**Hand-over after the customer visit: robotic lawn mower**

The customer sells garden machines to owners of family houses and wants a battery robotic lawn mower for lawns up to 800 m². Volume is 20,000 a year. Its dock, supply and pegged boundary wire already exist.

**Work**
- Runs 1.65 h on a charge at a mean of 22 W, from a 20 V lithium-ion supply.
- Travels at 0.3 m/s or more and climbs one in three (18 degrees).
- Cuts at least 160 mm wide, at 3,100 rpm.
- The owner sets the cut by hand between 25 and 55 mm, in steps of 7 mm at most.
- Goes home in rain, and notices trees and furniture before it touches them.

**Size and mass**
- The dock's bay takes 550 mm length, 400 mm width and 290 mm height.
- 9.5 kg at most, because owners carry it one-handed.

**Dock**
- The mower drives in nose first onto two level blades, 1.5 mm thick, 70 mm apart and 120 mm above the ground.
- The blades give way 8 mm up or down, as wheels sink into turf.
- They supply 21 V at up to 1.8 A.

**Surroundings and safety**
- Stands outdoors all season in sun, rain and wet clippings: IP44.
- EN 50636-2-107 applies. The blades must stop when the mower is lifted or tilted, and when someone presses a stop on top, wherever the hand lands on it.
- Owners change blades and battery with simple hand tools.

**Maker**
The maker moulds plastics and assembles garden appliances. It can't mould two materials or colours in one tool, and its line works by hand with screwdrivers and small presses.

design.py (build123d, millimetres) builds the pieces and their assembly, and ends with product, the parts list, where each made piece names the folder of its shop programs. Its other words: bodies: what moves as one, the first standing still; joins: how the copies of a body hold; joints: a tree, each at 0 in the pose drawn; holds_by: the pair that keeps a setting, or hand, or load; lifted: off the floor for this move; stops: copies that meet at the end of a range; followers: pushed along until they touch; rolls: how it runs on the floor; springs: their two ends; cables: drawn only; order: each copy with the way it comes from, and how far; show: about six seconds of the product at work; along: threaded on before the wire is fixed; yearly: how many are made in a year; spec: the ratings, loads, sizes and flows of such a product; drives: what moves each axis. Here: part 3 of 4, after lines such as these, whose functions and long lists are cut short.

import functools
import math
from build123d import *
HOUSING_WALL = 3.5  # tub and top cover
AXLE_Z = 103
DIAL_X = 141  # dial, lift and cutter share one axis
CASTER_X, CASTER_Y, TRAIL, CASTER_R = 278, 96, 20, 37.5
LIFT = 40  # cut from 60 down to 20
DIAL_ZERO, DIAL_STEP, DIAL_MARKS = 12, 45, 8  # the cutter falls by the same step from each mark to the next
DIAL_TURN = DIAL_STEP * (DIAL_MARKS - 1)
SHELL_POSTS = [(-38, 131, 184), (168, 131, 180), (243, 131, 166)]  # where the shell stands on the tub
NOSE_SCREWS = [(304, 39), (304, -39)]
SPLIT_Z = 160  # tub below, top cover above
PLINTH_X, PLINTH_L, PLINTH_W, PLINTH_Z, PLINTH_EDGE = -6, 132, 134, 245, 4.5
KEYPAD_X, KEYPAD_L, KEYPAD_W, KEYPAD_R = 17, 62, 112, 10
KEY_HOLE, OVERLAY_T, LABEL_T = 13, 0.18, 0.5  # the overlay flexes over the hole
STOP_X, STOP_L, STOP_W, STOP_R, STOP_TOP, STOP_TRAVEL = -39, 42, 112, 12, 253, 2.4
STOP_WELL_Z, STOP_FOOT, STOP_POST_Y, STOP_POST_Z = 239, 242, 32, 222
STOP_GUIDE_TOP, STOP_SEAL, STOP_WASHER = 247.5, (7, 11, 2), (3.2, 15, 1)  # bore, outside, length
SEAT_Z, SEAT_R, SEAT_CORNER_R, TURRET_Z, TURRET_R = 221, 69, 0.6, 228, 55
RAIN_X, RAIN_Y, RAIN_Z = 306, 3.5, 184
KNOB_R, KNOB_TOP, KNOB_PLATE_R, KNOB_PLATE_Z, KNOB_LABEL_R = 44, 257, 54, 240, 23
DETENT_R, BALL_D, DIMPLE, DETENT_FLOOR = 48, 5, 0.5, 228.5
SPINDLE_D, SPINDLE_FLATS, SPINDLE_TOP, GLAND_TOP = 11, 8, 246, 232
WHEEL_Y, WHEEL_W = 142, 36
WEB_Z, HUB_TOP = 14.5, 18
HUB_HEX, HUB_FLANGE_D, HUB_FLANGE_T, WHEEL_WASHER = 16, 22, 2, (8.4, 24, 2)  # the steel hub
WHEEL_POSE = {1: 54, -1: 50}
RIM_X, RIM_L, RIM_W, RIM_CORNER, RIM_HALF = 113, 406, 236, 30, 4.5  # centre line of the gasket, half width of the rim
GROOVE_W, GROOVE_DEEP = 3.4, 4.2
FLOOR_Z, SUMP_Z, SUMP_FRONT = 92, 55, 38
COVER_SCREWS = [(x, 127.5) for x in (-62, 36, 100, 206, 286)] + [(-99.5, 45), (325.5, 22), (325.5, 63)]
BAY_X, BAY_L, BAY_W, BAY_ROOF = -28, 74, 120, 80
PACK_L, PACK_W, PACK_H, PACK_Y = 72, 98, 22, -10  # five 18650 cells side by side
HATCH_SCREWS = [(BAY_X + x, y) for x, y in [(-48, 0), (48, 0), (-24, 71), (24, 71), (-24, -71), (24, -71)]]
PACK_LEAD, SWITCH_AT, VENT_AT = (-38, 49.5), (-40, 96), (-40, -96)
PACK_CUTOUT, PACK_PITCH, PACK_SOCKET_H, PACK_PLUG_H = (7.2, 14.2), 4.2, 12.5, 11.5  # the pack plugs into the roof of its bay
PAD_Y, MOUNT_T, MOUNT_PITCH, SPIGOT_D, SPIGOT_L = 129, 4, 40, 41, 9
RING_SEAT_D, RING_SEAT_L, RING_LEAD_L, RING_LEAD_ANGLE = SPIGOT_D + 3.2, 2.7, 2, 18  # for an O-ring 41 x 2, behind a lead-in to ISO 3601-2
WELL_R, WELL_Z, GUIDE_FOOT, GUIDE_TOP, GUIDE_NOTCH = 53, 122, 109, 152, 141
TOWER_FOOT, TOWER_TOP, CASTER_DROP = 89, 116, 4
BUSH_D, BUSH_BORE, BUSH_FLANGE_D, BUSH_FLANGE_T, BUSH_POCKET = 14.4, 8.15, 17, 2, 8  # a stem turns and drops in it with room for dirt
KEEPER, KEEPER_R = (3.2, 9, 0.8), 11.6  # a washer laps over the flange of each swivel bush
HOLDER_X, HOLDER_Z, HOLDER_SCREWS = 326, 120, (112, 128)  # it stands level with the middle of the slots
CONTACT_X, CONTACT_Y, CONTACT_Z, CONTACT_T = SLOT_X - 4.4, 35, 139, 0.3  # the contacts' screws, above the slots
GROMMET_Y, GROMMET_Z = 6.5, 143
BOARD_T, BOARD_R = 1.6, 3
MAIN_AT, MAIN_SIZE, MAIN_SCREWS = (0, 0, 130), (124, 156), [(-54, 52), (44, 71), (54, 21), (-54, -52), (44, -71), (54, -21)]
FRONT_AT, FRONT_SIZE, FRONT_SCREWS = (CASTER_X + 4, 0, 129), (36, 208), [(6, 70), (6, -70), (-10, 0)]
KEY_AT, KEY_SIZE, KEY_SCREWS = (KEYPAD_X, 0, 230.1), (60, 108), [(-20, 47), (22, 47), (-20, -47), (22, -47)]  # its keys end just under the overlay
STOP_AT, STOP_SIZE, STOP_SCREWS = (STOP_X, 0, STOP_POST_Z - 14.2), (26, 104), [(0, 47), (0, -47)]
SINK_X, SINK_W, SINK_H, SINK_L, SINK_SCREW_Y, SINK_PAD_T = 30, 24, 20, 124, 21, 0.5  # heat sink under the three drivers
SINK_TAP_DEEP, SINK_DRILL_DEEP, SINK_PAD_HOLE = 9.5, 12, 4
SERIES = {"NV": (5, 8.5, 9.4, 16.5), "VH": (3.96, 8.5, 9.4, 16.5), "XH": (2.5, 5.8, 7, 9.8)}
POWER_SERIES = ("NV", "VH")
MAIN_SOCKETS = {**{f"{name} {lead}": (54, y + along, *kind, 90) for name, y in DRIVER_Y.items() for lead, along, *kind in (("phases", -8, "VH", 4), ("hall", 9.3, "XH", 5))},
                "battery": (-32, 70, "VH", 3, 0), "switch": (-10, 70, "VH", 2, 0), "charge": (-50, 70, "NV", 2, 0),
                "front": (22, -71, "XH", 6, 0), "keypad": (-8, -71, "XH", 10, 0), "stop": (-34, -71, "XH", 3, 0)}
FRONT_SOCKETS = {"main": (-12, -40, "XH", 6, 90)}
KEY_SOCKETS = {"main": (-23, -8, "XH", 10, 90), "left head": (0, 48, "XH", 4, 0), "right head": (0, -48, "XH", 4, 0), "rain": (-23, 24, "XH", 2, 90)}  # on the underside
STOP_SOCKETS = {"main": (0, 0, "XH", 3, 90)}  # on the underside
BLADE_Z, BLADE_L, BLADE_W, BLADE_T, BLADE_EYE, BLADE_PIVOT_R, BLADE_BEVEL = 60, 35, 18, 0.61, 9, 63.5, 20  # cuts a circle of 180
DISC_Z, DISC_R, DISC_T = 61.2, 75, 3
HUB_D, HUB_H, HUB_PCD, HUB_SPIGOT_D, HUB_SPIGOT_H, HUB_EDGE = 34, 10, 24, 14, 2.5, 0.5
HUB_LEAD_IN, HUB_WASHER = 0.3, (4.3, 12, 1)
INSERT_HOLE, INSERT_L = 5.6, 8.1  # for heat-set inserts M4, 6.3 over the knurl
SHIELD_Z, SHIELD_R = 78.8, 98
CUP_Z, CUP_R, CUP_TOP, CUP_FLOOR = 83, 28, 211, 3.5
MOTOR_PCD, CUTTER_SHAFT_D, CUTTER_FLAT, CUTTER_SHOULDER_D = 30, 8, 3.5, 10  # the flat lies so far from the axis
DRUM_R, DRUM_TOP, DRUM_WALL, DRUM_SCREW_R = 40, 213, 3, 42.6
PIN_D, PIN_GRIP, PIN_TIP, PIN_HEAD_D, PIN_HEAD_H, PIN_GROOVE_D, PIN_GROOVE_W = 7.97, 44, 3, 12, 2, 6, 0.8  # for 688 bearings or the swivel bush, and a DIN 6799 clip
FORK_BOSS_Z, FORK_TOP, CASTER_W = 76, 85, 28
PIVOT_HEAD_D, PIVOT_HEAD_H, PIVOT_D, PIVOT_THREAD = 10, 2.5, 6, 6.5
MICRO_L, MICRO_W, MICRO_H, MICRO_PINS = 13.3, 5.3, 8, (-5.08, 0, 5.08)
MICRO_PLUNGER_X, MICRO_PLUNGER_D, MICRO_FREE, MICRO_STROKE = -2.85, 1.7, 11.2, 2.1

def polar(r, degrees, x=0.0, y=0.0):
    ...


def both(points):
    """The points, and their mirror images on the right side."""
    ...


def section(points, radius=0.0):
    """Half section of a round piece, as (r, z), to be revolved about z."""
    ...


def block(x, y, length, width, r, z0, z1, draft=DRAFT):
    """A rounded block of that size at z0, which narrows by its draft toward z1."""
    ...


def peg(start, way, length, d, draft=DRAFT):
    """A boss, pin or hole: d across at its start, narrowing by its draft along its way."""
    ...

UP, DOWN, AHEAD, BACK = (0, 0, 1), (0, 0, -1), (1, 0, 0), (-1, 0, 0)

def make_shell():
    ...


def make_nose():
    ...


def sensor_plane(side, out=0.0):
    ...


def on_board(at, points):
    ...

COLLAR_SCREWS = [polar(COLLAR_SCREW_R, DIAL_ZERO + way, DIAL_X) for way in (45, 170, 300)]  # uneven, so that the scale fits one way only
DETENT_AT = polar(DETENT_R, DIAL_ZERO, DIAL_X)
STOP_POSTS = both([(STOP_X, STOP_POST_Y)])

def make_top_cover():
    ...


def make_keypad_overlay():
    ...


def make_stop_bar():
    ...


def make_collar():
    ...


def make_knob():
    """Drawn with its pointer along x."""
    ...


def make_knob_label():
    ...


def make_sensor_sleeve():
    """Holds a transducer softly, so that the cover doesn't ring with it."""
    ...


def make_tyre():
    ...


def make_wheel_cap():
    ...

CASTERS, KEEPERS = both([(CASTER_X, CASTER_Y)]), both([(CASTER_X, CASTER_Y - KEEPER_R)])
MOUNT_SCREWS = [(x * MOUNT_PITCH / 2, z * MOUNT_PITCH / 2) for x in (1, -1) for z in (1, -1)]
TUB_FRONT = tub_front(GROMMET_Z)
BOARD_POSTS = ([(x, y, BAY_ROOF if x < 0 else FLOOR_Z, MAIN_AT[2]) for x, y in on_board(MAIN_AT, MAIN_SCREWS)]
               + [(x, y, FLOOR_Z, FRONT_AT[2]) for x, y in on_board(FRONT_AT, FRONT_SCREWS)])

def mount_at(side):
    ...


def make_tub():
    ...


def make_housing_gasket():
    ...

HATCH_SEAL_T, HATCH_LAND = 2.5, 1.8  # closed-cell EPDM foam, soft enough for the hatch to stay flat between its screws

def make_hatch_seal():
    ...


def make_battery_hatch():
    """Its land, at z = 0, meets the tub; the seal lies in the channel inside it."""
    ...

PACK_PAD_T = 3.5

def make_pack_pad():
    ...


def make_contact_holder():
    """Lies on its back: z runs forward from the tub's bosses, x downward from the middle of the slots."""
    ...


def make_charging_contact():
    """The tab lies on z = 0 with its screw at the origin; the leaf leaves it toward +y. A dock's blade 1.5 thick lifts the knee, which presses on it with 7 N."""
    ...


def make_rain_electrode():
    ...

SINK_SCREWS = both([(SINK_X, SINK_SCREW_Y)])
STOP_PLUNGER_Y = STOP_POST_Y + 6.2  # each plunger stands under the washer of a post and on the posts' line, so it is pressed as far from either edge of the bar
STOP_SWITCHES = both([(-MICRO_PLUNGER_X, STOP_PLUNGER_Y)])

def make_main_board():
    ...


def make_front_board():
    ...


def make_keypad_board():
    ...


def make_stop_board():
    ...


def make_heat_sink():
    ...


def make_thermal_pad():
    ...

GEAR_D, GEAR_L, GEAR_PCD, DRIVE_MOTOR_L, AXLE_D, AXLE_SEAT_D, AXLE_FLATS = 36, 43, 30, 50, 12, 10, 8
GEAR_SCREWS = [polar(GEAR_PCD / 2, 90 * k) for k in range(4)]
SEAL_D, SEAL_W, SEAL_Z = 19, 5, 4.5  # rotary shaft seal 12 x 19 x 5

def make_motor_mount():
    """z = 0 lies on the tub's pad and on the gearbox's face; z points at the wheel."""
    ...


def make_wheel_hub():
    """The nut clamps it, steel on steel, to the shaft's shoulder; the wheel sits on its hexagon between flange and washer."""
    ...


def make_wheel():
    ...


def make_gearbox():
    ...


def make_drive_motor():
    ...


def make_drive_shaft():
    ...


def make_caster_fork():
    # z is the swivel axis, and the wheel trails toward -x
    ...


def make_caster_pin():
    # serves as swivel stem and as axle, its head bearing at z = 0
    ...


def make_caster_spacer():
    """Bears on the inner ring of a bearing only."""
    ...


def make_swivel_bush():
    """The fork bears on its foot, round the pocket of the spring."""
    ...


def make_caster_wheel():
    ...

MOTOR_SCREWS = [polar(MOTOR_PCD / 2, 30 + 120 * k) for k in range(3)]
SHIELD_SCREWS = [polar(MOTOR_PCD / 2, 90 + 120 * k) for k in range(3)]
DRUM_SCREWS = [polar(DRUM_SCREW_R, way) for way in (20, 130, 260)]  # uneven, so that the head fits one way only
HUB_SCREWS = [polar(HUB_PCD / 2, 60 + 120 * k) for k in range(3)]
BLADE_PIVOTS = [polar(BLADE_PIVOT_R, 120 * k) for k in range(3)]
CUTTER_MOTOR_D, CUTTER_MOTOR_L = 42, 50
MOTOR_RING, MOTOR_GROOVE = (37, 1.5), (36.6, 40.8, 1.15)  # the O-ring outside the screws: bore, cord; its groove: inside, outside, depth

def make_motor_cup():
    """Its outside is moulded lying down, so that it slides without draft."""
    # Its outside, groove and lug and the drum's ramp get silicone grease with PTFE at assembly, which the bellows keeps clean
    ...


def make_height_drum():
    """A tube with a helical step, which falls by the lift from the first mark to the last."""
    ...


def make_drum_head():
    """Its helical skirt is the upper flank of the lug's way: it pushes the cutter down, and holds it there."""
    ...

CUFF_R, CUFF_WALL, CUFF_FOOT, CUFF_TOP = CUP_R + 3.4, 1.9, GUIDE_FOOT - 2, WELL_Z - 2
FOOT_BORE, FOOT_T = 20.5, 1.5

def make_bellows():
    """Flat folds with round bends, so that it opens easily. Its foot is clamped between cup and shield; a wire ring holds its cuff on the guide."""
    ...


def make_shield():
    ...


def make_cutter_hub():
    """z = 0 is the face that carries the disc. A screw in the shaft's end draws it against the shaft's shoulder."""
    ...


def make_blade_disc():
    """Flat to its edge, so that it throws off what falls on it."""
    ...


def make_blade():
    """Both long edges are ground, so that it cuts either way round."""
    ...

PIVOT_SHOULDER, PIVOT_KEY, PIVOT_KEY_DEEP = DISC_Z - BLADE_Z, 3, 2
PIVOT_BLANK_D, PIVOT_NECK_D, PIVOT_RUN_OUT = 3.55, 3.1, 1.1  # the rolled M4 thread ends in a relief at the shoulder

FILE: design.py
def make_blade_screw():
    """Its shoulder seats on the insert, and leaves the blade free on its head at z = 0."""
    start, end = PIVOT_SHOULDER + PIVOT_RUN_OUT, PIVOT_SHOULDER + PIVOT_THREAD
    with BuildPart() as pivot:
        revolve(section([(0, -PIVOT_HEAD_H), (PIVOT_HEAD_D / 2, -PIVOT_HEAD_H), (PIVOT_HEAD_D / 2, 0), (PIVOT_D / 2, 0), (PIVOT_D / 2, PIVOT_SHOULDER), (PIVOT_NECK_D / 2, PIVOT_SHOULDER),
                         (PIVOT_NECK_D / 2, start), (2, start), (2, end - 0.4), (1.6, end), (0, end)], {1: 1}), Axis.Z)
        with BuildSketch(Plane.XY.offset(-PIVOT_HEAD_H)):
            RegularPolygon(PIVOT_KEY / 2, 6, major_radius=False)
        extrude(amount=PIVOT_KEY_DEEP, mode=Mode.SUBTRACT)
    return pivot.part


def make_cutter_motor():
    bore = CUTTER_SHOULDER_D / 2 + 0.1
    with BuildPart() as motor:
        revolve(section([(bore, -2), (9, -2), (9, 0), (CUTTER_MOTOR_D / 2, 0), (CUTTER_MOTOR_D / 2, CUTTER_MOTOR_L), (0, CUTTER_MOTOR_L), (0, 40.2), (bore, 40.2)], {4: 2}), Axis.Z)
        add([peg((x, y, 0), UP, 8, 4, 0) for x, y in MOTOR_SCREWS + SHIELD_SCREWS], mode=Mode.SUBTRACT)
    return motor.part


SHAFT_SHOULDER = DISC_Z + DISC_T + HUB_H - CUP_Z - CUP_FLOOR
SHAFT_END, SHAFT_TAP_DEEP = SHAFT_SHOULDER - HUB_H - HUB_SPIGOT_H + 0.5, 11  # it ends short of the hub's face, so that the screw clamps the hub


def make_cutter_shaft():
    r, seat = CUTTER_SHAFT_D / 2 - 0.01, SHAFT_SHOULDER - SHAFT_END
    with BuildPart() as shaft:
        revolve(section([(0, SHAFT_END), (r - 0.4, SHAFT_END), (r, SHAFT_END + 0.4), (r, SHAFT_SHOULDER), (CUTTER_SHOULDER_D / 2, SHAFT_SHOULDER), (CUTTER_SHOULDER_D / 2, 40), (0, 40)]), Axis.Z)
        with Locations((CUTTER_FLAT + 0.98, 0, SHAFT_END + seat / 2)):
            Box(2, CUTTER_SHAFT_D, seat, mode=Mode.SUBTRACT)
        add(peg((0, 0, SHAFT_END), UP, SHAFT_TAP_DEEP, 4, 0), mode=Mode.SUBTRACT)  # M4
    return shaft.part


# ---------------------------------------------------------------- bought parts

def turned(points, radius=0.0):
    with BuildPart() as piece:
        revolve(section(points, radius), Axis.Z)
    return piece.part


def tube(bore, outside, length):
    return turned([(bore / 2, 0), (outside / 2, 0), (outside / 2, length), (bore / 2, length)])


def pan_screw(d, length, head_d, head_h, point):
    with BuildPart() as screw:
        revolve(section([(0, -length), (d * (0.1 if point > 1 else 0.38), -length), (d / 2, point - length), (d / 2, 0), (head_d / 2, 0), (head_d / 2, head_h), (0, head_h)], {5: head_h * 0.5}), Axis.Z)
        with BuildSketch(Plane.XY.offset(head_h)):  # cross recess
            Rectangle(head_d * 0.5, d * 0.2)
            Rectangle(d * 0.2, head_d * 0.5)
        extrude(amount=-head_h * 0.6, mode=Mode.SUBTRACT)
    return screw.part


def make_lock_nut():
    with BuildPart() as nut:
        with BuildSketch():
            RegularPolygon(6.5, 6, major_radius=False)
        extrude(amount=6.8)
        add(peg((0, 0, 6.8), UP, 2.4, 12.2, 20))
        Hole(4)
    return nut.part


def make_e_clip():
    with BuildPart() as clip:
        with BuildSketch():
            Circle(6)
            Circle(PIN_GROOVE_D / 2, mode=Mode.SUBTRACT)
            with Locations((5, 0)):
                Rectangle(10, 5.3, mode=Mode.SUBTRACT)
        extrude(amount=0.7)
    return clip.part


def o_ring(bore, cord):
    with BuildPart() as torus:
        Torus((bore + cord) / 2, cord / 2)
    return torus.part


def make_bellows_clamp():
    with BuildPart() as clamp:
        add(o_ring(66.2, 3.2))
        add(block(35, 0, 10, 4, 0, -3, 3, 0), mode=Mode.SUBTRACT)
    return clamp.part


def make_detent_ball():
    with BuildPart() as ball:
        Sphere(BALL_D / 2)
    return ball.part


BALL_Z = KNOB_PLATE_Z + DIMPLE - BALL_D / 2
DETENT_SPRING = dict(wire=0.55, outer=4.8, active_coils=6.5, free_length=11, fitted_length=round(BALL_Z - 1.55 - DETENT_FLOOR, 2))
STOP_SPRING = dict(wire=1.1, outer=17.5, active_coils=3, free_length=17.5, fitted_length=STOP_TOP - 2.5 - STOP_WELL_Z)
CASTER_SPRING = dict(wire=0.55, outer=9.8, active_coils=7, free_length=15, fitted_length=BUSH_POCKET)  # helps a lifted caster down, and is light enough to stay shut on the steepest climb


def coil(wire, outer, fitted_length, **_):
    return tube(outer - 2 * wire, outer, fitted_length)


def make_detent_spring():
    return coil(**DETENT_SPRING)


def make_stop_spring():
    return coil(**STOP_SPRING)


def make_caster_spring():
    return coil(**CASTER_SPRING)


def make_battery():
    with BuildPart() as pack:
        Box(PACK_L, PACK_W, PACK_H, align=(Align.CENTER, Align.CENTER, Align.MIN))
        fillet(pack.edges().filter_by(Axis.X), 6)
    return pack.part


NYLON_T, PANEL_SEAL_T, PANEL_SEAL_FITTED = 0.5, 1, 0.8
PANEL_GRIP = HOUSING_WALL + PANEL_SEAL_FITTED


def make_main_switch():
    """Its flange bears on its seal at z = 0; the rocker lies under a sealing cap."""
    with BuildPart() as switch:
        revolve(section([(0, 5), (8, 5), (9.5, 2), (11.5, 2), (11.5, 0), (10, 0), (10, -PANEL_GRIP), (10.5, -PANEL_GRIP), (9.7, -8), (9.7, -17), (0, -17)], {1: 2}), Axis.Z)
        with Locations((3.5, 0, -20), (-3.5, 0, -20)):
            Box(0.8, 4.8, 7)  # terminals
    return switch.part


def make_stop_switch():
    """Stands on the board at z = 0, its pins in a row along x."""
    with BuildPart() as case:
        add(block(0, 0, MICRO_L, MICRO_W, 0.4, 0, MICRO_H, 0))
        add(peg((MICRO_PLUNGER_X, 0, MICRO_H), DOWN, MICRO_STROKE + 2.2, MICRO_PLUNGER_D + 0.1, 0), mode=Mode.SUBTRACT)
    return case.part


def make_stop_plunger():
    with BuildPart() as plunger:
        add(peg((MICRO_PLUNGER_X, 0, MICRO_FREE), DOWN, MICRO_FREE - MICRO_H + 2, MICRO_PLUNGER_D, 0))
        fillet(plunger.edges().group_by(Axis.Z)[-1], 0.4)
    return plunger.part


def make_stop_pins():
    with BuildPart() as pins:
        add([block(x, 0, 0.5, 0.8, 0, 0, -3.5, 0) for x in MICRO_PINS])
    return pins.part

def make_pack_socket():
    """Its flange bears on the bay's roof at z = 0, and two barbs catch above the roof."""
    half = PACK_CUTOUT[1] / 2
    with BuildPart() as socket:
        add([block(0, 0, PACK_CUTOUT[0] + 2, PACK_CUTOUT[1] + 2, 0, 0, -1.5, 0), block(0, 0, PACK_CUTOUT[0] - 0.2, PACK_CUTOUT[1] - 0.2, 0, 0, PACK_SOCKET_H, 0)])
        with BuildSketch(Plane.YZ):
            Polygon((half + 0.5, HOUSING_WALL), (half - 0.2, HOUSING_WALL + 4), (0.2 - half, HOUSING_WALL + 4), (-half - 0.5, HOUSING_WALL), align=None)
        extrude(amount=1.5, both=True)
        add([block(0, 0, 5.2, 12.4, 0, -1.5, 7.5, 0), block(2.6, 3, 1.2, 1.5, 0, -1.5, 7.5, 0)], mode=Mode.SUBTRACT)  # the slot keys the plug
    return socket.part


def make_pack_plug():
    with BuildPart() as housing:
        add([block(0, 0, 5.24, 12.4, 0, -1.5, 7.3, 0), block(2.5, 3, 1, 1.2, 0, -1.5, 7.3, 0), block(0, 0, 7, 14, 1, -1.5, -PACK_PLUG_H, 0)])
    return housing.part


def connector_length(series, ways):
    return SERIES[series][0] * (ways - 1) + 4.9


def make_socket(series, ways):
    _, deep, high, _ = SERIES[series]
    length = connector_length(series, ways)
    with BuildPart() as shroud:
        add(block(0, 0, length, deep, 0, 0, high, 0))
        add([block(0, 0, length - 1.6, deep - 1.6, 0, 2, high, 0), block(0, deep / 2, 1.5, 2, 0, 3, high, 0)], mode=Mode.SUBTRACT)  # the slot keys the plug
    return shroud.part


def make_plug(series, ways):
    _, deep, high, mated = SERIES[series]
    length = connector_length(series, ways)
    with BuildPart() as housing:
        add([block(0, 0, length - 1.6, deep - 1.56, 0, 2, mated, 0), block(0, 0, length, deep - 1.56, 0, mated - 1.2, mated, 0), block(0, deep / 2 - 0.8, 1.2, 1.6, 0, 3.2, mated, 0)])
    return housing.part


def make_ring_terminal():
    with BuildPart() as terminal:
        with BuildSketch():
            Circle(2.9)
            with Locations((4, 0)):
                Rectangle(8, 3)
            Circle(1.6, mode=Mode.SUBTRACT)
        extrude(amount=0.6)
        add(peg((5, 0, 1.6), AHEAD, 5, 3.1, 0))
    return terminal.part


# ---------------------------------------------------------------- where things stand

SIDES = {"left": 1, "right": -1}
STOP_SWITCH_Z = STOP_AT[2] + BOARD_T
HUB_Z, MOTOR_Z = DISC_Z + DISC_T, CUP_Z + CUP_FLOOR
STEM_TOP = FORK_BOSS_Z + PIN_GRIP + PIN_GROOVE_W + PIN_TIP
PACK_Z = SUMP_Z + 0.6
BOARDS = {"Main board": (MAIN_AT, MAIN_SOCKETS, 1), "Front board": (FRONT_AT, FRONT_SOCKETS, 1), "Keypad board": (KEY_AT, KEY_SOCKETS, -1), "Stop board": (STOP_AT, STOP_SOCKETS, -1)}
CONNECTORS = [(name, (origin[0] + x, origin[1] + y, origin[2] + BOARD_T * (way > 0)), way, series, ways, turn) for name, (origin, sockets, way) in BOARDS.items() for x, y, series, ways, turn in sockets.values()]
CONNECTOR_KINDS = sorted({row[3:5] for row in CONNECTORS})


def at(origin, z_dir=UP, x_dir=None, turn=0):
    return Location(Plane(origin, x_dir=x_dir or (AHEAD if abs(z_dir[0]) < 0.5 else DOWN), z_dir=z_dir)) * Rot(0, 0, turn)


def wheel_at(side, z=0.0):
    return at((0, side * (WHEEL_Y + z), AXLE_Z), (0, side, 0), turn=WHEEL_POSE[side])


def axle_at(side, y, way=1):
    """A place on a caster's axle, y outward of the wheel's middle."""
    return at((CASTER_X - TRAIL, side * (CASTER_Y + y), CASTER_R), (0, side * way, 0))


def under_dial(x, y, z, way=UP):
    return at((DIAL_X + x, y, z), way)


def seats(series, ways):
    return [at(origin, (0, 0, way), turn=turn) for _, origin, way, *kind, turn in CONNECTORS if kind == [series, ways]]


if __name__ == "__main__":
    long_screw, short_screw = pan_screw(4.2, 16, 8, 3.4, 3.3), pan_screw(2.9, 9.5, 5.5, 2.4, 2.3)
    holder_screw, m3_screw, m4_screw = pan_screw(4.2, 13, 8, 3.4, 3.3), pan_screw(3, 10, 5.6, 2.4, 0.4), pan_screw(4, 10, 8, 3.1, 0.5)
    shield_screw, collar_screw = pan_screw(4, 14, 8, 3.1, 0.5), pan_screw(2.9, 13, 5.5, 2.4, 2.3)
    outer_ring = turned([(5.5, 0.3), (6.9, 0.3), (6.9, 0), (8, 0), (8, 5), (6.9, 5), (6.9, 4.7), (5.5, 4.7)])
    inner_ring, spacer, wheel_washer, stop_washer = tube(8, 10.6, 5), make_caster_spacer(), tube(*WHEEL_WASHER), tube(*STOP_WASHER)
    sealing_washer, keeper = tube(3.2, 7, NYLON_T), tube(*KEEPER)
    tower_cap = turned([(0, 0), (10.8, 0), (10.8, -16), (12, -16), (12, 1.2), (0, 1.2)], {4: 1.2})  # shuts a caster's tower off from the housing
    post_seal = turned([(STOP_SEAL[0] / 2 - 0.2, 1.4), (4.4, 0), (STOP_SEAL[1] / 2, 0), (STOP_SEAL[1] / 2, STOP_SEAL[2]), (STOP_SEAL[0] / 2 - 0.2, STOP_SEAL[2])])
    shaft_seal = turned([(AXLE_D / 2 - 0.1, 1), (7.2, 0), (SEAL_D / 2, 0), (SEAL_D / 2, SEAL_W), (7, SEAL_W), (AXLE_D / 2 - 0.1, 2)])
    grommet = turned([(1, 1.6), (4.5, 1.6), (4.5, 0), (3.05, 0), (3.05, -HOUSING_WALL), (3.7, -HOUSING_WALL), (2.8, -HOUSING_WALL - 2), (1, -HOUSING_WALL - 2)])
    vent = turned([(0, 4), (8, 4), (8, 0), (6, 0), (6, -PANEL_GRIP), (6.5, -PANEL_GRIP), (5.6, -8), (4.4, -8), (4.4, 2), (0, 2)], {1: 1})
    transducer = turned([(0, 3), (8, 3), (8, -12), (5, -12), (5, -19), (0, -19)], {1: 0.6})
    magnet, mount_ring = turned([(0, 0), (3, 0), (3, 3), (0, 3)]), o_ring(SPIGOT_D, 2)
    insert = tube(4, INSERT_HOLE + 0.08, INSERT_L)  # without the knurl, which melts into the seat
    mount, gearbox, drive_motor, drive_shaft = make_motor_mount(), make_gearbox(), make_drive_motor(), make_drive_shaft()
    wheel, wheel_hub, tyre, cap, nut = make_wheel(), make_wheel_hub(), make_tyre(), make_wheel_cap(), make_lock_nut()
    fork, pin, caster_wheel, clip = make_caster_fork(), make_caster_pin(), make_caster_wheel(), make_e_clip()
    blade, blade_screw, contact, terminal = make_blade(), make_blade_screw(), make_charging_contact(), make_ring_terminal()
    sleeve, electrode, stop_spring, swivel_bush, caster_spring = make_sensor_sleeve(), make_rain_electrode(), make_stop_spring(), make_swivel_bush(), make_caster_spring()
    stop_switch, stop_plunger, stop_pins = make_stop_switch(), make_stop_plunger(), make_stop_pins()
    switch_seats = [Pos(x, y, STOP_SWITCH_Z) for x, y in on_board(STOP_AT, STOP_SWITCHES)]
    sockets, plugs = ({kind: make(*kind) for kind in CONNECTOR_KINDS} for make in (make_socket, make_plug))
    sides = SIDES.values()
    axle_seats = [axle_at(side, y) for side in sides for y in (-CASTER_W / 2, CASTER_W / 2 - 5)]
    assembly = Compound(children=[
        Pos() * make_tub(),  # Tub-1
        Pos() * make_top_cover(),  # Top cover-1
        Pos() * make_shell(),  # Shell-1
        Pos() * make_nose(),  # Nose-1
        Pos(RIM_X, 0, SPLIT_Z - GROOVE_DEEP) * make_housing_gasket(),  # Housing gasket-1
        *[Pos(x, y, SPLIT_Z + HOUSING_WALL) * long_screw for x, y in both(COVER_SCREWS)],  # Cover screw
        *[at((x, y, z - 3), DOWN) * long_screw for x, y, z in both(SHELL_POSTS)],  # Shell screw
        *[at((x, y, FLOOR_Z - 3), DOWN) * long_screw for x, y in NOSE_SCREWS],  # Nose screw
        *[mount_at(side) * mount for side in sides],  # Motor mount
        *[mount_at(side) * Pos(0, 0, -RING_LEAD_L - RING_SEAT_L / 2) * mount_ring for side in sides],  # Mount O-ring
        *[mount_at(side) * Pos(0, 0, SEAL_Z) * shaft_seal for side in sides],  # Shaft seal
        *[mount_at(side) * gearbox for side in sides],  # Drive gearbox
        *[mount_at(side) * drive_motor for side in sides],  # Drive motor
        *[wheel_at(side, PAD_Y - WHEEL_Y) * drive_shaft for side in sides],  # Drive shaft
        *[mount_at(side) * Pos(x, y, MOUNT_T) * sealing_washer for side in sides for x, y in GEAR_SCREWS],  # Sealing washer
        *[mount_at(side) * Pos(x, y, MOUNT_T + NYLON_T) * m3_screw for side in sides for x, y in GEAR_SCREWS],  # Gearbox screw
        *[mount_at(side) * Pos(x, y, MOUNT_T) * long_screw for side in sides for x, y in MOUNT_SCREWS],  # Mount screw
        *[wheel_at(side) * wheel for side in sides],  # Drive wheel
        *[wheel_at(side) * wheel_hub for side in sides],  # Wheel hub
        *[wheel_at(side) * tyre for side in sides],  # Tyre
        *[wheel_at(side) * cap for side in sides],  # Wheel cap
        *[wheel_at(side, HUB_TOP) * wheel_washer for side in sides],  # Wheel washer
        *[wheel_at(side, HUB_TOP + WHEEL_WASHER[2]) * nut for side in sides],  # Wheel nut
        *[Pos(x, y, TOWER_FOOT) * swivel_bush for x, y in CASTERS],  # Swivel bush
        *[Pos(x, y, TOWER_FOOT) * caster_spring for x, y in CASTERS],  # Caster spring
        *[at((x, y, TOWER_FOOT), DOWN) * keeper for x, y in KEEPERS],  # Bush keeper
        *[at((x, y, TOWER_FOOT - KEEPER[2]), DOWN) * short_screw for x, y in KEEPERS],  # Keeper screw
        *[Pos(x, y, 0) * fork for x, y in CASTERS],  # Caster fork
        *[Pos(x, y, FORK_BOSS_Z) * pin for x, y in CASTERS],  # Caster pin
        *[axle_at(side, PIN_GRIP / 2, -1) * pin for side in sides],  # Caster pin
        *[Pos(x, y, FORK_BOSS_Z + PIN_GRIP + 0.05) * clip for x, y in CASTERS],  # Caster clip
        *[axle_at(side, -PIN_GRIP / 2 - 0.05, -1) * clip for side in sides],  # Caster clip
        *[Pos(x, y, STEM_TOP) * magnet for x, y in CASTERS],  # Lift magnet
        *[Pos(x, y, STEM_TOP + 3.5) * tower_cap for x, y in CASTERS],  # Tower cap
        *[axle_at(side, 0) * caster_wheel for side in sides],  # Caster wheel
        *[seat * outer_ring for seat in axle_seats],  # Caster bearing outer ring
        *[seat * inner_ring for seat in axle_seats],  # Caster bearing inner ring
        *[axle_at(side, way * CASTER_W / 2, way) * spacer for side in sides for way in (-1, 1)],  # Caster spacer
        Pos(DIAL_X, 0, 0) * make_collar(),  # Collar-1
        *[at((x, y, SEAT_Z - HOUSING_WALL), DOWN) * sealing_washer for x, y in COLLAR_SCREWS],  # Sealing washer
        *[at((x, y, SEAT_Z - HOUSING_WALL - NYLON_T), DOWN) * collar_screw for x, y in COLLAR_SCREWS],  # Collar screw
        Pos(DIAL_X, 0, 0) * Rot(0, 0, DIAL_ZERO) * make_knob(),  # Knob-1
        Pos(DIAL_X, 0, KNOB_TOP - LABEL_T) * make_knob_label(),  # Knob label-1
        Pos(DIAL_X, 0, SPINDLE_TOP + 3) * long_screw,  # Knob screw-1
        Pos(DIAL_X, 0, GLAND_TOP - 1.7) * o_ring(SPINDLE_D - 0.5, 2),  # Spindle O-ring-1
        Pos(*DETENT_AT, BALL_Z) * make_detent_ball(),  # Detent ball-1
        Pos(*DETENT_AT, DETENT_FLOOR) * make_detent_spring(),  # Detent spring-1
        Pos(DIAL_X, 0, 0) * make_height_drum(),  # Height drum-1
        Pos(DIAL_X, 0, 0) * make_drum_head(),  # Drum head-1
        *[under_dial(x, y, DRUM_TOP + DRUM_WALL) * short_screw for x, y in DRUM_SCREWS],  # Drum screw
        Pos(DIAL_X, 0, 0) * make_motor_cup(),  # Motor cup-1
        Pos(DIAL_X, 0, 0) * make_bellows(),  # Bellows-1
        Pos(DIAL_X, 0, CUFF_TOP - 5) * make_bellows_clamp(),  # Bellows clamp-1
        Pos(DIAL_X, 0, 0) * make_shield(),  # Shield-1
        Pos(DIAL_X, 0, MOTOR_Z - MOTOR_GROOVE[2] / 2) * o_ring(*MOTOR_RING),  # Motor O-ring-1
        Pos(DIAL_X, 0, MOTOR_Z) * make_cutter_motor(),  # Cutter motor-1
        Pos(DIAL_X, 0, MOTOR_Z) * make_cutter_shaft(),  # Cutter motor shaft-1
        *[under_dial(x, y, CUP_Z, DOWN) * m4_screw for x, y in MOTOR_SCREWS],  # Cutter motor screw
        *[under_dial(x, y, SHIELD_Z, DOWN) * shield_screw for x, y in SHIELD_SCREWS],  # Shield screw
        Pos(DIAL_X, 0, HUB_Z) * make_cutter_hub(),  # Cutter hub-1
        under_dial(0, 0, HUB_Z - HUB_SPIGOT_H, DOWN) * tube(*HUB_WASHER),  # Hub washer-1
        under_dial(0, 0, HUB_Z - HUB_SPIGOT_H - HUB_WASHER[2], DOWN) * m4_screw,  # Hub screw-1
        Pos(DIAL_X, 0, 0) * make_blade_disc(),  # Blade disc-1
        *[under_dial(x, y, DISC_Z, DOWN) * m4_screw for x, y in HUB_SCREWS],  # Disc screw
        *[under_dial(x, y, DISC_Z) * insert for x, y in BLADE_PIVOTS],  # Blade insert
        *[under_dial(x, y, BLADE_Z) * Rot(0, 0, 120 * k) * blade for k, (x, y) in enumerate(BLADE_PIVOTS)],  # Blade
        *[under_dial(x, y, BLADE_Z) * blade_screw for x, y in BLADE_PIVOTS],  # Blade screw
        Pos(KEYPAD_X, 0, PLINTH_Z - OVERLAY_T) * make_keypad_overlay(),  # Keypad overlay-1
        Pos(STOP_X, 0, 0) * make_stop_bar(),  # Stop bar-1
        *[Pos(x, y, STOP_WELL_Z) * stop_spring for x, y in STOP_POSTS],  # Stop spring
        *[Pos(x, y, STOP_GUIDE_TOP - STOP_SEAL[2]) * post_seal for x, y in STOP_POSTS],  # Post seal
        *[at((x, y, STOP_POST_Z), DOWN) * stop_washer for x, y in STOP_POSTS],  # Stop washer
        *[at((x, y, STOP_POST_Z - STOP_WASHER[2]), DOWN) * short_screw for x, y in STOP_POSTS],  # Stop screw
        *[seat * stop_switch for seat in switch_seats],  # Stop switch
        *[seat * stop_plunger for seat in switch_seats],  # Stop switch plunger
        *[seat * stop_pins for seat in switch_seats],  # Stop switch terminals
        *[Location(sensor_plane(side)) * sleeve for side in sides],  # Sensor sleeve
        *[Location(sensor_plane(side)) * transducer for side in sides],  # Ultrasonic sensor
        *[Pos(RAIN_X, side * RAIN_Y, RAIN_Z) * electrode for side in sides],  # Rain electrode
        Pos(*MAIN_AT) * make_main_board(),  # Main board-1
        Pos(*FRONT_AT) * make_front_board(),  # Front board-1
        Pos(*KEY_AT) * make_keypad_board(),  # Keypad board-1
        Pos(*STOP_AT) * make_stop_board(),  # Stop board-1
        Pos(SINK_X, 0, MAIN_AT[2] - SINK_PAD_T) * make_thermal_pad(),  # Thermal pad-1
        Pos(SINK_X, 0, MAIN_AT[2] - SINK_PAD_T) * make_heat_sink(),  # Heat sink-1
        *[Pos(x, y, MAIN_AT[2] + BOARD_T) * m3_screw for x, y in SINK_SCREWS],  # Heat sink screw
        *[place * sockets["NV", 2] for place in seats("NV", 2)],  # Socket NV2
        *[place * sockets["VH", 2] for place in seats("VH", 2)],  # Socket VH2
        *[place * sockets["VH", 3] for place in seats("VH", 3)],  # Socket VH3
        *[place * sockets["VH", 4] for place in seats("VH", 4)],  # Socket VH4
        *[place * sockets["XH", 2] for place in seats("XH", 2)],  # Socket XH2
        *[place * sockets["XH", 3] for place in seats("XH", 3)],  # Socket XH3
        *[place * sockets["XH", 4] for place in seats("XH", 4)],  # Socket XH4
        *[place * sockets["XH", 5] for place in seats("XH", 5)],  # Socket XH5
        *[place * sockets["XH", 6] for place in seats("XH", 6)],  # Socket XH6
        *[place * sockets["XH", 10] for place in seats("XH", 10)],  # Socket XH10
        *[place * plugs["NV", 2] for place in seats("NV", 2)],  # Plug NV2
        *[place * plugs["VH", 2] for place in seats("VH", 2)],  # Plug VH2
        *[place * plugs["VH", 3] for place in seats("VH", 3)],  # Plug VH3
        *[place * plugs["VH", 4] for place in seats("VH", 4)],  # Plug VH4
        *[place * plugs["XH", 2] for place in seats("XH", 2)],  # Plug XH2
        *[place * plugs["XH", 3] for place in seats("XH", 3)],  # Plug XH3
        *[place * plugs["XH", 4] for place in seats("XH", 4)],  # Plug XH4
        *[place * plugs["XH", 5] for place in seats("XH", 5)],  # Plug XH5
        *[place * plugs["XH", 6] for place in seats("XH", 6)],  # Plug XH6
        *[place * plugs["XH", 10] for place in seats("XH", 10)],  # Plug XH10
        *[Pos(x, y, z + BOARD_T) * short_screw for x, y, _, z in BOARD_POSTS],  # Board screw
        *[at((x, y, place[2]), DOWN) * short_screw for place, screws in ((KEY_AT, KEY_SCREWS), (STOP_AT, STOP_SCREWS)) for x, y in on_board(place, screws)],  # Board screw
        at((HOLDER_X, 0, HOLDER_Z), AHEAD) * make_contact_holder(),  # Contact holder-1
        *[at((HOLDER_X + 3, 0, z), AHEAD) * holder_screw for z in HOLDER_SCREWS],  # Holder screw
        *[at((CONTACT_X, side * CONTACT_Y, CONTACT_Z), AHEAD, turn=-90) * contact for side in sides],  # Charging contact
        *[at((CONTACT_X + CONTACT_T, side * CONTACT_Y, CONTACT_Z), AHEAD, turn=-90 * side) * terminal for side in sides],  # Ring terminal
        *[at((CONTACT_X + CONTACT_T + 0.6, side * CONTACT_Y, CONTACT_Z), AHEAD) * short_screw for side in sides],  # Contact screw
        *[at((TUB_FRONT, side * GROMMET_Y, GROMMET_Z), AHEAD) * grommet for side in sides],  # Grommet
        at((*SWITCH_AT, SUMP_Z - PANEL_SEAL_FITTED), DOWN) * make_main_switch(),  # Main switch-1
        at((*SWITCH_AT, SUMP_Z), DOWN) * tube(20, 23, PANEL_SEAL_T),  # Switch seal-1
        at((*VENT_AT, SUMP_Z - PANEL_SEAL_FITTED), DOWN) * vent,  # Vent plug-1
        at((*VENT_AT, SUMP_Z), DOWN) * tube(12, 16, PANEL_SEAL_T),  # Vent seal-1
        Pos(BAY_X, PACK_Y, PACK_Z) * make_battery(),  # Battery-1
        Pos(*PACK_LEAD, BAY_ROOF) * make_pack_socket(),  # Battery socket-1
        Pos(*PACK_LEAD, BAY_ROOF) * make_pack_plug(),  # Battery plug-1
        Pos(BAY_X, PACK_Y, BAY_ROOF - PACK_PAD_T) * make_pack_pad(),  # Battery pad-1
        Pos(BAY_X, 0, SUMP_Z - HATCH_LAND) * make_hatch_seal(),  # Hatch seal-1
        Pos(BAY_X, 0, SUMP_Z) * make_battery_hatch(),  # Battery hatch-1
        *[at((x, y, SUMP_Z - 4), DOWN) * long_screw for x, y in HATCH_SCREWS],  # Hatch screw
    ])


def copies(name, *numbers):
    """copies("Pin", 3): Pin-1 to Pin-3; copies("Pin", 4, 6): Pin-4 to Pin-6."""
    return [f"{name}-{k}" for k in range(numbers[0] if len(numbers) > 1 else 1, numbers[-1] + 1)]


def made(name, material, finish, **more):
    return {name: {"folder": name.lower().replace(" ", "_"), "material": material, "finish": finish, **more}}


def thread(male, d, pitch, start, end):
    return {"male": male, "d": d, "pitch": pitch, "from": list(start), "to": list(end)}


def put(names, way, travel):
    return {"put": [names] if isinstance(names, str) else names, "from": list(way), "travel": travel}


def plug(board_name, name, along=0.0):
    """Where a lead enters a plug, so far along its row of ways."""
    origin, sockets, way = BOARDS[f"{board_name} board"]
    x, y, series, _, turn = sockets[name]
    return (*polar(along, turn, origin[0] + x, origin[1] + y), origin[2] + BOARD_T * (way > 0) + way * SERIES[series][3]), (0, 0, -way)


def out_of(point, way):
    return point, tuple(-k for k in way)


def on(board_name, part):
    """The copies of the sockets, or the plugs, of a board."""
    return [f"{part} {row[3]}{row[4]}-{sum(other[3:5] == row[3:5] for other in CONNECTORS[:k + 1])}" for k, row in enumerate(CONNECTORS) if row[0] == f"{board_name} board"]


def cable(d, finish, *points):
    return {"d": d, "finish": finish, "through": [[p[0], list(p[1]), list(p[2])] if isinstance(p[0], str) else ["frame", list(p[0]), list(p[1])] for p in points]}


ORANGE, BLACK, GREY = "#ff7519 plastic", "#1b1b1d plastic", "#35373c plastic"
GEAR_MOTOR = "brushless planetary gear motor 36 mm, 18 V, 99.5:1, 35 rpm, 2.45 N m, with Hall sensor encoder"
CUTTER_MOTOR = "brushless motor 42 mm, 15 V, 50 W, 3100 rpm, sealed, with Hall sensor encoder"
RUSTLESS = {"finish": "stainless steel"}
MICROSWITCH = "sealed long-stroke microswitch 13.3 x 5.3 x 8, changeover, 2 A 12 V, PCB"
LEFT, RIGHT = (0, 1, 0), (0, -1, 0)
PAIRS = [(name, side, k + 1) for k, (name, side) in enumerate(SIDES.items())]

product = {
    "name": "Robotic lawn mower",
    "yearly": 20000,
    "pieces": {
        **made("Shell", "ASA", GREY), **made("Top cover", "ASA", ORANGE), **made("Nose", "ASA", ORANGE), **made("Tub", "PA6-GF30", BLACK),
        **made("Housing gasket", "silicone", "grey rubber"), **made("Battery hatch", "PA6-GF30", BLACK), **made("Hatch seal", "foam", "black foam"), **made("Battery pad", "foam", "dark grey foam"),
        **made("Motor mount", "PA6-GF30", BLACK), **made("Drive wheel", "PA6-GF30", BLACK), **made("Wheel hub", "cold-heading steel C10C", "zinc steel"),
        **made("Tyre", "rubber EPDM", "black rubber"), **made("Wheel cap", "ASA", "#f1f2f2 plastic"),
        **made("Caster fork", "PA6-GF30", BLACK), **made("Caster wheel", "PA6-GF30", BLACK), **made("Caster pin", "stainless steel 304", "stainless steel"),
        **made("Caster spacer", "acetal (POM)", "white plastic"), **made("Swivel bush", "acetal (POM)", "white plastic"), **made("Caster spring", "stainless steel 304", "stainless steel"),
        **made("Collar", "ASA", "#28292d plastic"), **made("Knob", "ASA", BLACK), **made("Knob label", "PET", "#28292d plastic"),
        **made("Height drum", "acetal (POM)", "white plastic"), **made("Drum head", "PA6-GF30", BLACK), **made("Motor cup", "PA6-GF30", BLACK), **made("Bellows", "rubber EPDM", "black rubber"),
        **made("Shield", "PP-GF30", BLACK), **made("Blade disc", "PA6-GF30", BLACK), **made("Blade", "stainless steel 420", "stainless steel"),
        **made("Cutter hub", "aluminium 6061-T6", "aluminium", threads=[thread(False, 4, 0.7, (x, y, 0), (x, y, HUB_H)) for x, y in HUB_SCREWS]),
        **made("Blade screw", "bolt steel 23MnB4", "zinc steel", threads=[thread(True, 4, 0.7, (0, 0, PIVOT_SHOULDER + PIVOT_RUN_OUT), (0, 0, PIVOT_SHOULDER + PIVOT_THREAD))]),  # fitted with thread lock
        **made("Detent spring", "stainless steel 304", "stainless steel"), **made("Stop spring", "stainless steel 304", "stainless steel"),
        **made("Stop bar", "ASA", "#f2303f plastic"), **made("Keypad overlay", "PET", "#4b4b4f plastic"), **made("Sensor sleeve", "rubber EPDM", "black rubber"),
        **made("Rain electrode", "stainless steel 304", "stainless steel"), **made("Contact holder", "PC-ABS V0", BLACK), **made("Charging contact", "phosphor bronze", "nickel", flexible=True),
        **made("Main board", "FR4", "green"), **made("Front board", "FR4", "green"), **made("Keypad board", "FR4", "green"), **made("Stop board", "FR4", "green"),
        **made("Heat sink", "aluminium 6063-T6", "aluminium", threads=[thread(False, 3, 0.5, (0, y, 0), (0, y, -SINK_TAP_DEEP)) for _, y in SINK_SCREWS]), **made("Thermal pad", "silicone", "grey rubber"),
        "Drive gearbox": {"bought": GEAR_MOTOR, "material": "steel", "finish": "steel", "grams": 270, "threads": [thread(False, 3, 0.5, (x, y, 0), (x, y, -8)) for x, y in GEAR_SCREWS]},
        "Drive motor": {"bought": GEAR_MOTOR, "material": "steel", "finish": "black paint", "grams": 240},
        "Drive shaft": {"bought": GEAR_MOTOR, "material": "stainless steel 420", "finish": "steel", "grams": 38, "threads": [thread(True, 8, 1.25, (0, 0, WHEEL_Y - PAD_Y + HUB_TOP), (0, 0, WHEEL_Y - PAD_Y + HUB_TOP + 12.7))]},
        "Cutter motor": {"bought": CUTTER_MOTOR, "material": "steel", "finish": "zinc steel", "grams": 420, "threads": [thread(False, 4, 0.7, (x, y, 0), (x, y, 8)) for x, y in MOTOR_SCREWS + SHIELD_SCREWS]},
        "Cutter motor shaft": {"bought": CUTTER_MOTOR, "material": "stainless steel 420", "finish": "steel", "grams": 35, "threads": [thread(False, 4, 0.7, (0, 0, SHAFT_END), (0, 0, SHAFT_END + SHAFT_TAP_DEEP))]},
        "Battery": {"bought": "lithium-ion battery pack 20 V 2.5 Ah, five 18650 cells, with protection board and thermistor", "material": "plastic", "finish": "blue plastic", "grams": 300},
        "Main switch": {"bought": "round rocker switch with sealing cap, hole 20, on-off, 10 A", "material": "PA6", "finish": BLACK, "grams": 7},
        "Stop switch": {"bought": MICROSWITCH, "material": "pbt", "finish": "black plastic", "grams": 0.45},
        "Stop switch plunger": {"bought": MICROSWITCH, "material": "pbt", "finish": "red plastic", "grams": 0.01},
        "Stop switch terminals": {"bought": MICROSWITCH, "material": "brass", "finish": "silver-plated", "grams": 0.04},
        **{f"{part} {series}{ways}": {"bought": f"JST {series} {what}, {ways} ways, {SERIES[series][0]} mm pitch, {10 if series in POWER_SERIES else 3} A", "material": "PA6", "finish": "white plastic", "grams": round(ways * (0.35 if series in POWER_SERIES else 0.1), 1)}
           for part, what in (("Socket", "header"), ("Plug", "crimp housing")) for series, ways in CONNECTOR_KINDS},
        **{f"Battery {part}": {"bought": f"{what}, 3 ways, {PACK_PITCH} mm pitch, 13 A", "material": "PA6", "finish": "white plastic", "grams": 2} for part, what in (("socket", "snap-in panel socket"), ("plug", "keyed crimp plug"))},
        "Tower cap": {"bought": "push-on end cap for a 22 mm tube, 16 deep, EPDM", "material": "rubber EPDM", "finish": "black rubber", "grams": 2.2},
        "Post seal": {"bought": "single-lip sealing ring G 7 x 11 x 2, nbr", "material": "rubber NBR", "finish": "black rubber", "grams": 0.3},
        "Bellows clamp": {"bought": "round wire snap ring DIN 7993 A70, wire 3.2, stainless", "material": "stainless spring steel 301", "finish": "stainless steel", "grams": 13.5},
        "Ultrasonic sensor": {"bought": "sealed ultrasonic sensor 16 mm, 40 kHz, 5 V, with driver", "material": "aluminium", "finish": "#3a3a3c paint", "grams": 9},
        "Vent plug": {"bought": "snap-in membrane vent for a 12 mm hole", "material": "PA6", "finish": BLACK, "grams": 1},
        **{f"{name} seal": {"bought": f"flat sealing ring {size} x 1, EPDM", "material": "rubber EPDM", "finish": "black rubber", "grams": 0.1} for name, size in (("Switch", "20 x 23"), ("Vent", "12 x 16"))},
        "Grommet": {"bought": "rubber grommet for a 6 mm hole, 6 x 2, 3.5 mm panel", "material": "rubber EPDM", "finish": "black rubber", "grams": 0.3},
        "Shaft seal": {"bought": "rotary shaft seal 12 x 19 x 5, type A, nbr", "material": "rubber NBR", "finish": "black rubber", "grams": 2},
        "Ring terminal": {"bought": "ring terminal M3, bare, 1 mm2", "material": "copper", "finish": "tin", "grams": 0.6},
        **{name: {"bought": f"large washer ISO 7093 {size}", "material": "stainless steel 304", "finish": "stainless steel", "grams": grams}
           for name, size, grams in (("Bush keeper", "M3", 0.35), ("Hub washer", "M4", 0.8), ("Wheel washer", "M8", 6.2))},
        "Blade insert": {"bought": "knurled heat-set insert M4 x 8.1, for a 5.6 hole", "material": "brass", "finish": "brass", "grams": 1.1, "threads": [thread(False, 4, 0.7, (0, 0, 0), (0, 0, INSERT_L))]},
        "Stop washer": {"bought": "penny washer M3, 15 x 1", "material": "stainless steel 304", "finish": "stainless steel", "grams": 1.3},
        **{f"Caster bearing {part} ring": {"bought": "ball bearing 688-2RS, 8 x 16 x 5, sealed", "material": "bearing steel 100Cr6", "finish": "steel", "grams": grams} for part, grams in (("outer", 2.6), ("inner", 1.3))},
        **{f"{name} screw": {"bought": "TAPPING 4.2x16", **RUSTLESS} for name in ("Cover", "Shell", "Nose", "Mount", "Knob", "Hatch")},
        **{f"{name} screw": {"bought": "TAPPING 2.9x9.5", **RUSTLESS} for name in ("Keeper", "Drum", "Stop", "Board", "Contact")},

        **{name: {"bought": standard, **RUSTLESS} for name, standard in {
            "Holder screw": "TAPPING 4.2x13", "Collar screw": "TAPPING 2.9x13", "Gearbox screw": "ISO7045 M3x10 with thread lock", "Heat sink screw": "ISO7045 M3x10 with thread lock",
            "Cutter motor screw": "ISO7045 M4x10 with thread lock", "Disc screw": "ISO7045 M4x10 with thread lock", "Shield screw": "ISO7045 M4x14 with thread lock",
            "Hub screw": "ISO7045 M4x10 with thread lock", "Wheel nut": "ISO7040 M8", "Caster clip": "DIN6799 6"}.items()},
        "Lift magnet": {"bought": "MAGNET 6x3"}, "Detent ball": {"bought": "BALL 5"},
        "Mount O-ring": {"bought": "ORING 41x2"}, "Spindle O-ring": {"bought": "ORING 10.5x2"}, "Motor O-ring": {"bought": "ORING 37x1.5"}, "Sealing washer": {"bought": "NYLON M3"},
    },
    "bodies": {
        "frame": ["Tub-1"],
        **{f"{name} wheel": [f"{piece}-{k}" for piece in ("Drive wheel", "Wheel hub", "Tyre", "Wheel cap", "Drive shaft", "Wheel washer", "Wheel nut")] for name, _, k in PAIRS},
        **{f"{name} fork": [f"Caster fork-{k}", f"Caster pin-{k}", f"Caster pin-{k + 2}", f"Caster clip-{k}", f"Caster clip-{k + 2}", f"Lift magnet-{k}",
                            *copies("Caster bearing inner ring", 2 * k - 1, 2 * k), *copies("Caster spacer", 2 * k - 1, 2 * k)] for name, _, k in PAIRS},
        **{f"{name} caster": [f"Caster wheel-{k}", *copies("Caster bearing outer ring", 2 * k - 1, 2 * k)] for name, _, k in PAIRS},
        "dial": ["Knob-1", "Knob label-1", "Knob screw-1", "Height drum-1", "Drum head-1", *copies("Drum screw", 3)],
        "detent": ["Detent ball-1"],
        "lift": ["Motor cup-1", "Motor O-ring-1", "Shield-1", "Cutter motor-1", *copies("Cutter motor screw", 3), *copies("Shield screw", 3)],
        "cutter": ["Cutter motor shaft-1", "Cutter hub-1", "Hub washer-1", "Hub screw-1", "Blade disc-1", *copies("Disc screw", 3), *copies("Blade insert", 3), *copies("Blade screw", 3)],
        **{f"blade {k}": [f"Blade-{k}"] for k in (1, 2, 3)},
        "stop bar": ["Stop bar-1", *copies("Stop washer", 2), *copies("Stop screw", 2)],
        **{f"{name} stop plunger": [f"Stop switch plunger-{k}"] for name, _, k in PAIRS},
    },
    "joins": [  # tyres and tower caps are stretched on, and grommets and sleeves buttoned in
        *[join for _, _, k in PAIRS for join in (
            [f"Wheel hub-{k}", f"Drive wheel-{k}", "press"], [f"Swivel bush-{k}", "Tub-1", "press"],
            [f"Tyre-{k}", f"Drive wheel-{k}", "press"], [f"Wheel cap-{k}", f"Drive wheel-{k}", "snap"], [f"Shaft seal-{k}", f"Motor mount-{k}", "press"],
            [f"Caster pin-{k}", f"Caster fork-{k}", "press"], [f"Lift magnet-{k}", f"Caster pin-{k}", "glue"], [f"Tower cap-{k}", "Tub-1", "press"],
            [f"Sensor sleeve-{k}", "Top cover-1", "press"], [f"Ultrasonic sensor-{k}", f"Sensor sleeve-{k}", "press"], [f"Rain electrode-{k}", "Top cover-1", "glue"],
            [f"Stop switch terminals-{k}", "Stop board-1", "solder"], [f"Post seal-{k}", "Top cover-1", "press"], [f"Grommet-{k}", "Tub-1", "press"])],
        # The seats are left as moulded: shoulders, flanges, keepers, spacers and clips trap hubs, bushes and rings, however lightly a seat grips
        *[[f"Caster bearing outer ring-{k}", f"Caster wheel-{(k + 1) // 2}", "press"] for k in (1, 2, 3, 4)],
        *[[name, "Blade disc-1", "press"] for name in copies("Blade insert", 3)],  # the knurled inserts are pressed in hot, and melt their seats
        ["Battery socket-1", "Tub-1", "snap"], ["Battery plug-1", "Battery socket-1", "press"],
        *[join for name in ("Main", "Front", "Keypad", "Stop") for socket, mate in zip(on(name, "Socket"), on(name, "Plug")) for join in ([socket, f"{name} board-1", "solder"], [mate, socket, "press"])],
        ["Main switch-1", "Tub-1", "snap"], ["Vent plug-1", "Tub-1", "snap"], ["Bellows-1", "Tub-1", "press"], ["Bellows clamp-1", "Bellows-1", "clamp"],
        ["Keypad overlay-1", "Top cover-1", "glue"], ["Knob label-1", "Knob-1", "glue"], ["Battery pad-1", "Tub-1", "glue"],
    ],
    "joints": [  # the mower's weight holds each caster up against its bush, and a spring throws it down when the nose is lifted
        *[joint for name, side, _ in PAIRS for joint in (
            {"name": f"{name} drive", "type": "hinge", "on": "frame", "moves": f"{name} wheel", "at": [0, side * WHEEL_Y, AXLE_Z], "axis": [0, 1, 0]},
            {"name": f"{name} swivel", "type": "turn-slide", "on": "frame", "moves": f"{name} fork", "at": [CASTER_X, side * CASTER_Y, TOWER_FOOT], "axis": [0, 0, 1], "range": [-CASTER_DROP, 0], "lifted": True, "holds_by": "load"},
            {"name": f"{name} caster", "type": "hinge", "on": f"{name} fork", "moves": f"{name} caster", "at": [CASTER_X - TRAIL, side * CASTER_Y, CASTER_R], "axis": [0, 1, 0]},
            {"name": f"{name} stop plunger", "type": "slide", "on": "frame", "moves": f"{name} stop plunger", "at": [STOP_X, side * STOP_PLUNGER_Y, STOP_SWITCH_Z + MICRO_H], "axis": [0, 0, 1], "range": [-MICRO_STROKE, 0]})],
        {"name": "height dial", "type": "hinge", "on": "frame", "moves": "dial", "at": [DIAL_X, 0, DRUM_TOP], "axis": [0, 0, 1], "range": [0, DIAL_TURN], "holds_by": ["Detent ball-1", "Knob-1"]},
        {"name": "detent", "type": "slide", "on": "frame", "moves": "detent", "at": [*DETENT_AT, BALL_Z], "axis": [0, 0, 1], "range": [-DIMPLE - 0.1, 0]},
        {"name": "cutter lift", "type": "slide", "on": "frame", "moves": "lift", "at": [DIAL_X, 0, WELL_Z], "axis": [0, 0, 1], "range": [-LIFT, 0]},
        {"name": "cutter", "type": "hinge", "on": "lift", "moves": "cutter", "at": [DIAL_X, 0, MOTOR_Z], "axis": [0, 0, 1]},
        *[{"name": f"blade {k + 1}", "type": "hinge", "on": "cutter", "moves": f"blade {k + 1}", "at": [DIAL_X + x, y, BLADE_Z], "axis": [0, 0, 1]} for k, (x, y) in enumerate(BLADE_PIVOTS)],
        {"name": "stop bar", "type": "slide", "on": "frame", "moves": "stop bar", "at": [STOP_X, 0, STOP_WELL_Z], "axis": [0, 0, 1], "range": [-STOP_TRAVEL, 0]},
    ],
    "stops": [
        {"joint": "height dial", "at": 0, "between": ["Knob-1", "Top cover-1"]}, {"joint": "height dial", "at": DIAL_TURN, "between": ["Knob-1", "Top cover-1"]},
        {"joint": "stop bar", "at": -STOP_TRAVEL, "between": ["Stop bar-1", "Top cover-1"]}, {"joint": "stop bar", "at": 0, "between": ["Stop washer-1", "Top cover-1"]},
        *[stop for name, _, k in PAIRS for stop in ({"joint": f"{name} swivel.slide", "at": 0, "between": [f"Caster fork-{k}", f"Swivel bush-{k}"]},
                                                    {"joint": f"{name} swivel.slide", "at": -CASTER_DROP, "between": [f"Caster clip-{k}", f"Swivel bush-{k}"]})],
    ],
    "followers": [
        {"joint": "cutter lift", "between": ["Motor cup-1", "Height drum-1"], "toward": -1},
        {"joint": "detent", "between": ["Detent ball-1", "Knob-1"], "toward": 1},
        *[{"joint": f"{name} stop plunger", "between": [f"Stop switch plunger-{k}", f"Stop washer-{k}"], "toward": 1} for name, _, k in PAIRS],
    ],
    "springs": [
        {"copy": "Detent spring-1", "from": ["frame", [*DETENT_AT, DETENT_FLOOR]], "to": ["detent", [*DETENT_AT, DETENT_FLOOR + DETENT_SPRING["fitted_length"]]]},
        *[{"copy": f"Stop spring-{k + 1}", "from": ["frame", [x, y, STOP_WELL_Z]], "to": ["stop bar", [x, y, STOP_WELL_Z + STOP_SPRING["fitted_length"]]]} for k, (x, y) in enumerate(STOP_POSTS)],
        *[{"copy": f"Caster spring-{k}", "from": ["frame", [CASTER_X, side * CASTER_Y, TOWER_FOOT + BUSH_POCKET]], "to": [f"{name} fork", [CASTER_X, side * CASTER_Y, TOWER_FOOT]]} for name, side, k in PAIRS],
        {"copy": "Bellows-1", "from": ["frame", [DIAL_X, 0, CUFF_TOP]], "to": ["lift", [DIAL_X, 0, CUP_Z - FOOT_T]]},  # a seal that unfolds, with 2 N against the cutter's 8 N of weight
    ],
    "drives": [
        *[{"joint": f"{name} drive", "by": [f"Drive gearbox-{k}", f"Drive shaft-{k}"], "rated": 2.45, "peak": 6, "speed": 210} for name, _, k in PAIRS],
        {"joint": "cutter", "by": ["Cutter motor-1", "Cutter motor shaft-1"], "rated": 0.15, "peak": 0.25, "speed": 18600},
    ],
    "rolls": {"along": [1, 0, 0], "wheels": [*[[f"{name} drive", f"Tyre-{k}"] for name, _, k in PAIRS], *[[f"{name} caster", f"Caster wheel-{k}"] for name, _, k in PAIRS]]},
    # Rails. VBAT, 15 to 21 V: the pack, through its plug, a 10 A fuse and the main switch; at rated torque up to 4.2 A for the cutter and 1 A for each wheel, at peak 7 and 2.5; 22 W on average.
    #   Charge, 21 V at 1.8 A: dock, nose contacts, charge leads, then on the main board a MOSFET, a blocking diode and a shunt, to VBAT. The controller turns it on only while
    #   the pack's thermistor reads 0 to 45 C, and off when the current has tapered; with the main switch off nothing reaches the pack.
    #   5 V, 0.5 A: step-down converter fed by pack or dock, for Hall sensors and ultrasonic heads. 3.3 V, 0.2 A: regulator, for controller, tilt sensor, clock, radio, front board and keypad.
    #   A coin cell keeps the clock running while the main switch is off or the pack is out.
    # Wheel motors: a three-phase driver each (5 A peak), whose amplified shunt tells the controller of a collision. Cutter motor: a driver of 10 A peak that limits itself to 7.9 A and holds 3100 rpm from 15 to 21 V.
    #   Each motor has a cable of 3 x 0.5 mm2 for its phases and one of 5 x 0.14 mm2 for 5 V and Hall signals.
    # Stop bar: two normally closed switches in series, by the stop cable. Opened, they clear a latch, as a reset of the controller does, or its RUN line on a lift or tilt.
    #   The latch cuts the supply of all three drivers and lets three MOSFETs short the cutter's windings, also when the supply fails; only a new start sets it again.
    # Loop coils and lift sensors: front board, by the front cable. Keys, lamps, ultrasonic heads and rain electrodes: keypad board, by the keypad cable.
    "cables": [
        *[cable(d, "black rubber", ((0, side * (PAD_Y - GEAR_L - DRIVE_MOTOR_L), AXLE_Z + up), (0, -side, 0)), ((21, side * 16, AXLE_Z + up), AHEAD), ((58, side * 35, AXLE_Z + 2 + up), (1, side * 0.4, 0.15)),
                ((97 - up, y, 146), UP), ((76, y, 169), BACK), plug("Main", f"{name} {lead}"))
          for name, side, _ in PAIRS for lead, d, up in (("phases", 5, -2.2), ("hall", 3.6, 2.6)) for y in [MAIN_SOCKETS[f"{name} {lead}"][1]]],
        *[cable(d, "black rubber", ("lift", (DIAL_X + 17, y, MOTOR_Z + CUTTER_MOTOR_L), UP), ((DIAL_X + 17, y, 172), UP), ((DIAL_X + 1, y, 188), BACK), ((DIAL_X - 15, y, 168), DOWN),  # this loop rolls down with the lift
                ((DIAL_X - CUP_R - 6, y, GUIDE_NOTCH + 4.5), BACK), ((DIAL_X - 49, y, GUIDE_NOTCH + 10), (-1, 0, 0.9)), ((71, 3 * y, 166), (-1, y / 20, 0)), plug("Main", f"cutter {lead}"))
          for lead, d, y in (("phases", 5, -1.9), ("hall", 3.6, 2.7))],
        *[lead for k, finish in ((-1, "black rubber"), (0, "white rubber"), (1, "red rubber")) for x, y in [(PACK_LEAD[0], PACK_LEAD[1] + k * PACK_PITCH)] for lead in (
            cable(2.4, finish, ((x + 36 + k * PACK_PITCH, PACK_Y + PACK_W / 2, PACK_Z + 11), LEFT), ((x + 23, y, PACK_Z + 7), (-1, 0, -0.4)), ((x + 10, y, PACK_Z + 3), BACK), ((x, y, BAY_ROOF - PACK_PLUG_H), UP)),
            cable(2.4, finish, ((x, y, BAY_ROOF + PACK_SOCKET_H), UP), ((x + 4 + 4 * k, 76, 114), (0.1, 1, 0.6)), ((x + 6 + 4 * k, 95, 140), UP), ((x + 6 + 4 * k, 83, 162), RIGHT), plug("Main", "battery", 4 * k)))],
        # The switch leads end in push-on sockets on its tabs, which are left out
        *[cable(2.4, "red rubber", ((SWITCH_AT[0] + way * 3.5, SWITCH_AT[1], SUMP_Z + 23.5 - PANEL_SEAL_FITTED), UP), ((-30 + way * 3, 104, 124), (0.4, 0, 1)), ((-12 + way * 2, 86, 162), (0.2, -1, 0)), plug("Main", "switch", way * 2)) for way in (1, -1)],
        *[cable(2.4, finish, *(((CONTACT_X + 2, side * y, CONTACT_Z), (0, -side, 0)) for y in (CONTACT_Y - 10, GROMMET_Y + 9)), *(((x, side * GROMMET_Y, GROMMET_Z), BACK) for x in (CONTACT_X - 8, TUB_FRONT - 7)),
                ((268, 24 + side * 4, 144), (-1, 0.7, -0.1)), ((241, 48 + side * 2, 123), (-0.7, 0.5, -1)), ((215, 60, 104 + side * 1.3), BACK), ((165, 66, 109 + side * 1.3), (-1, 0.4, 0)), ((110, 88, 104 + side * 1.3), BACK),
                ((40, 102, 140 + side * 1.3), (-1, 0.1, 0.7)), ((-30, 102 + side * 1.3, 170), BACK), ((-50 + side * 2, 82, 164), (0, -1, -0.3)), plug("Main", "charge", side * 2.5))
          for side, finish in ((1, "red rubber"), (-1, "black rubber"))],
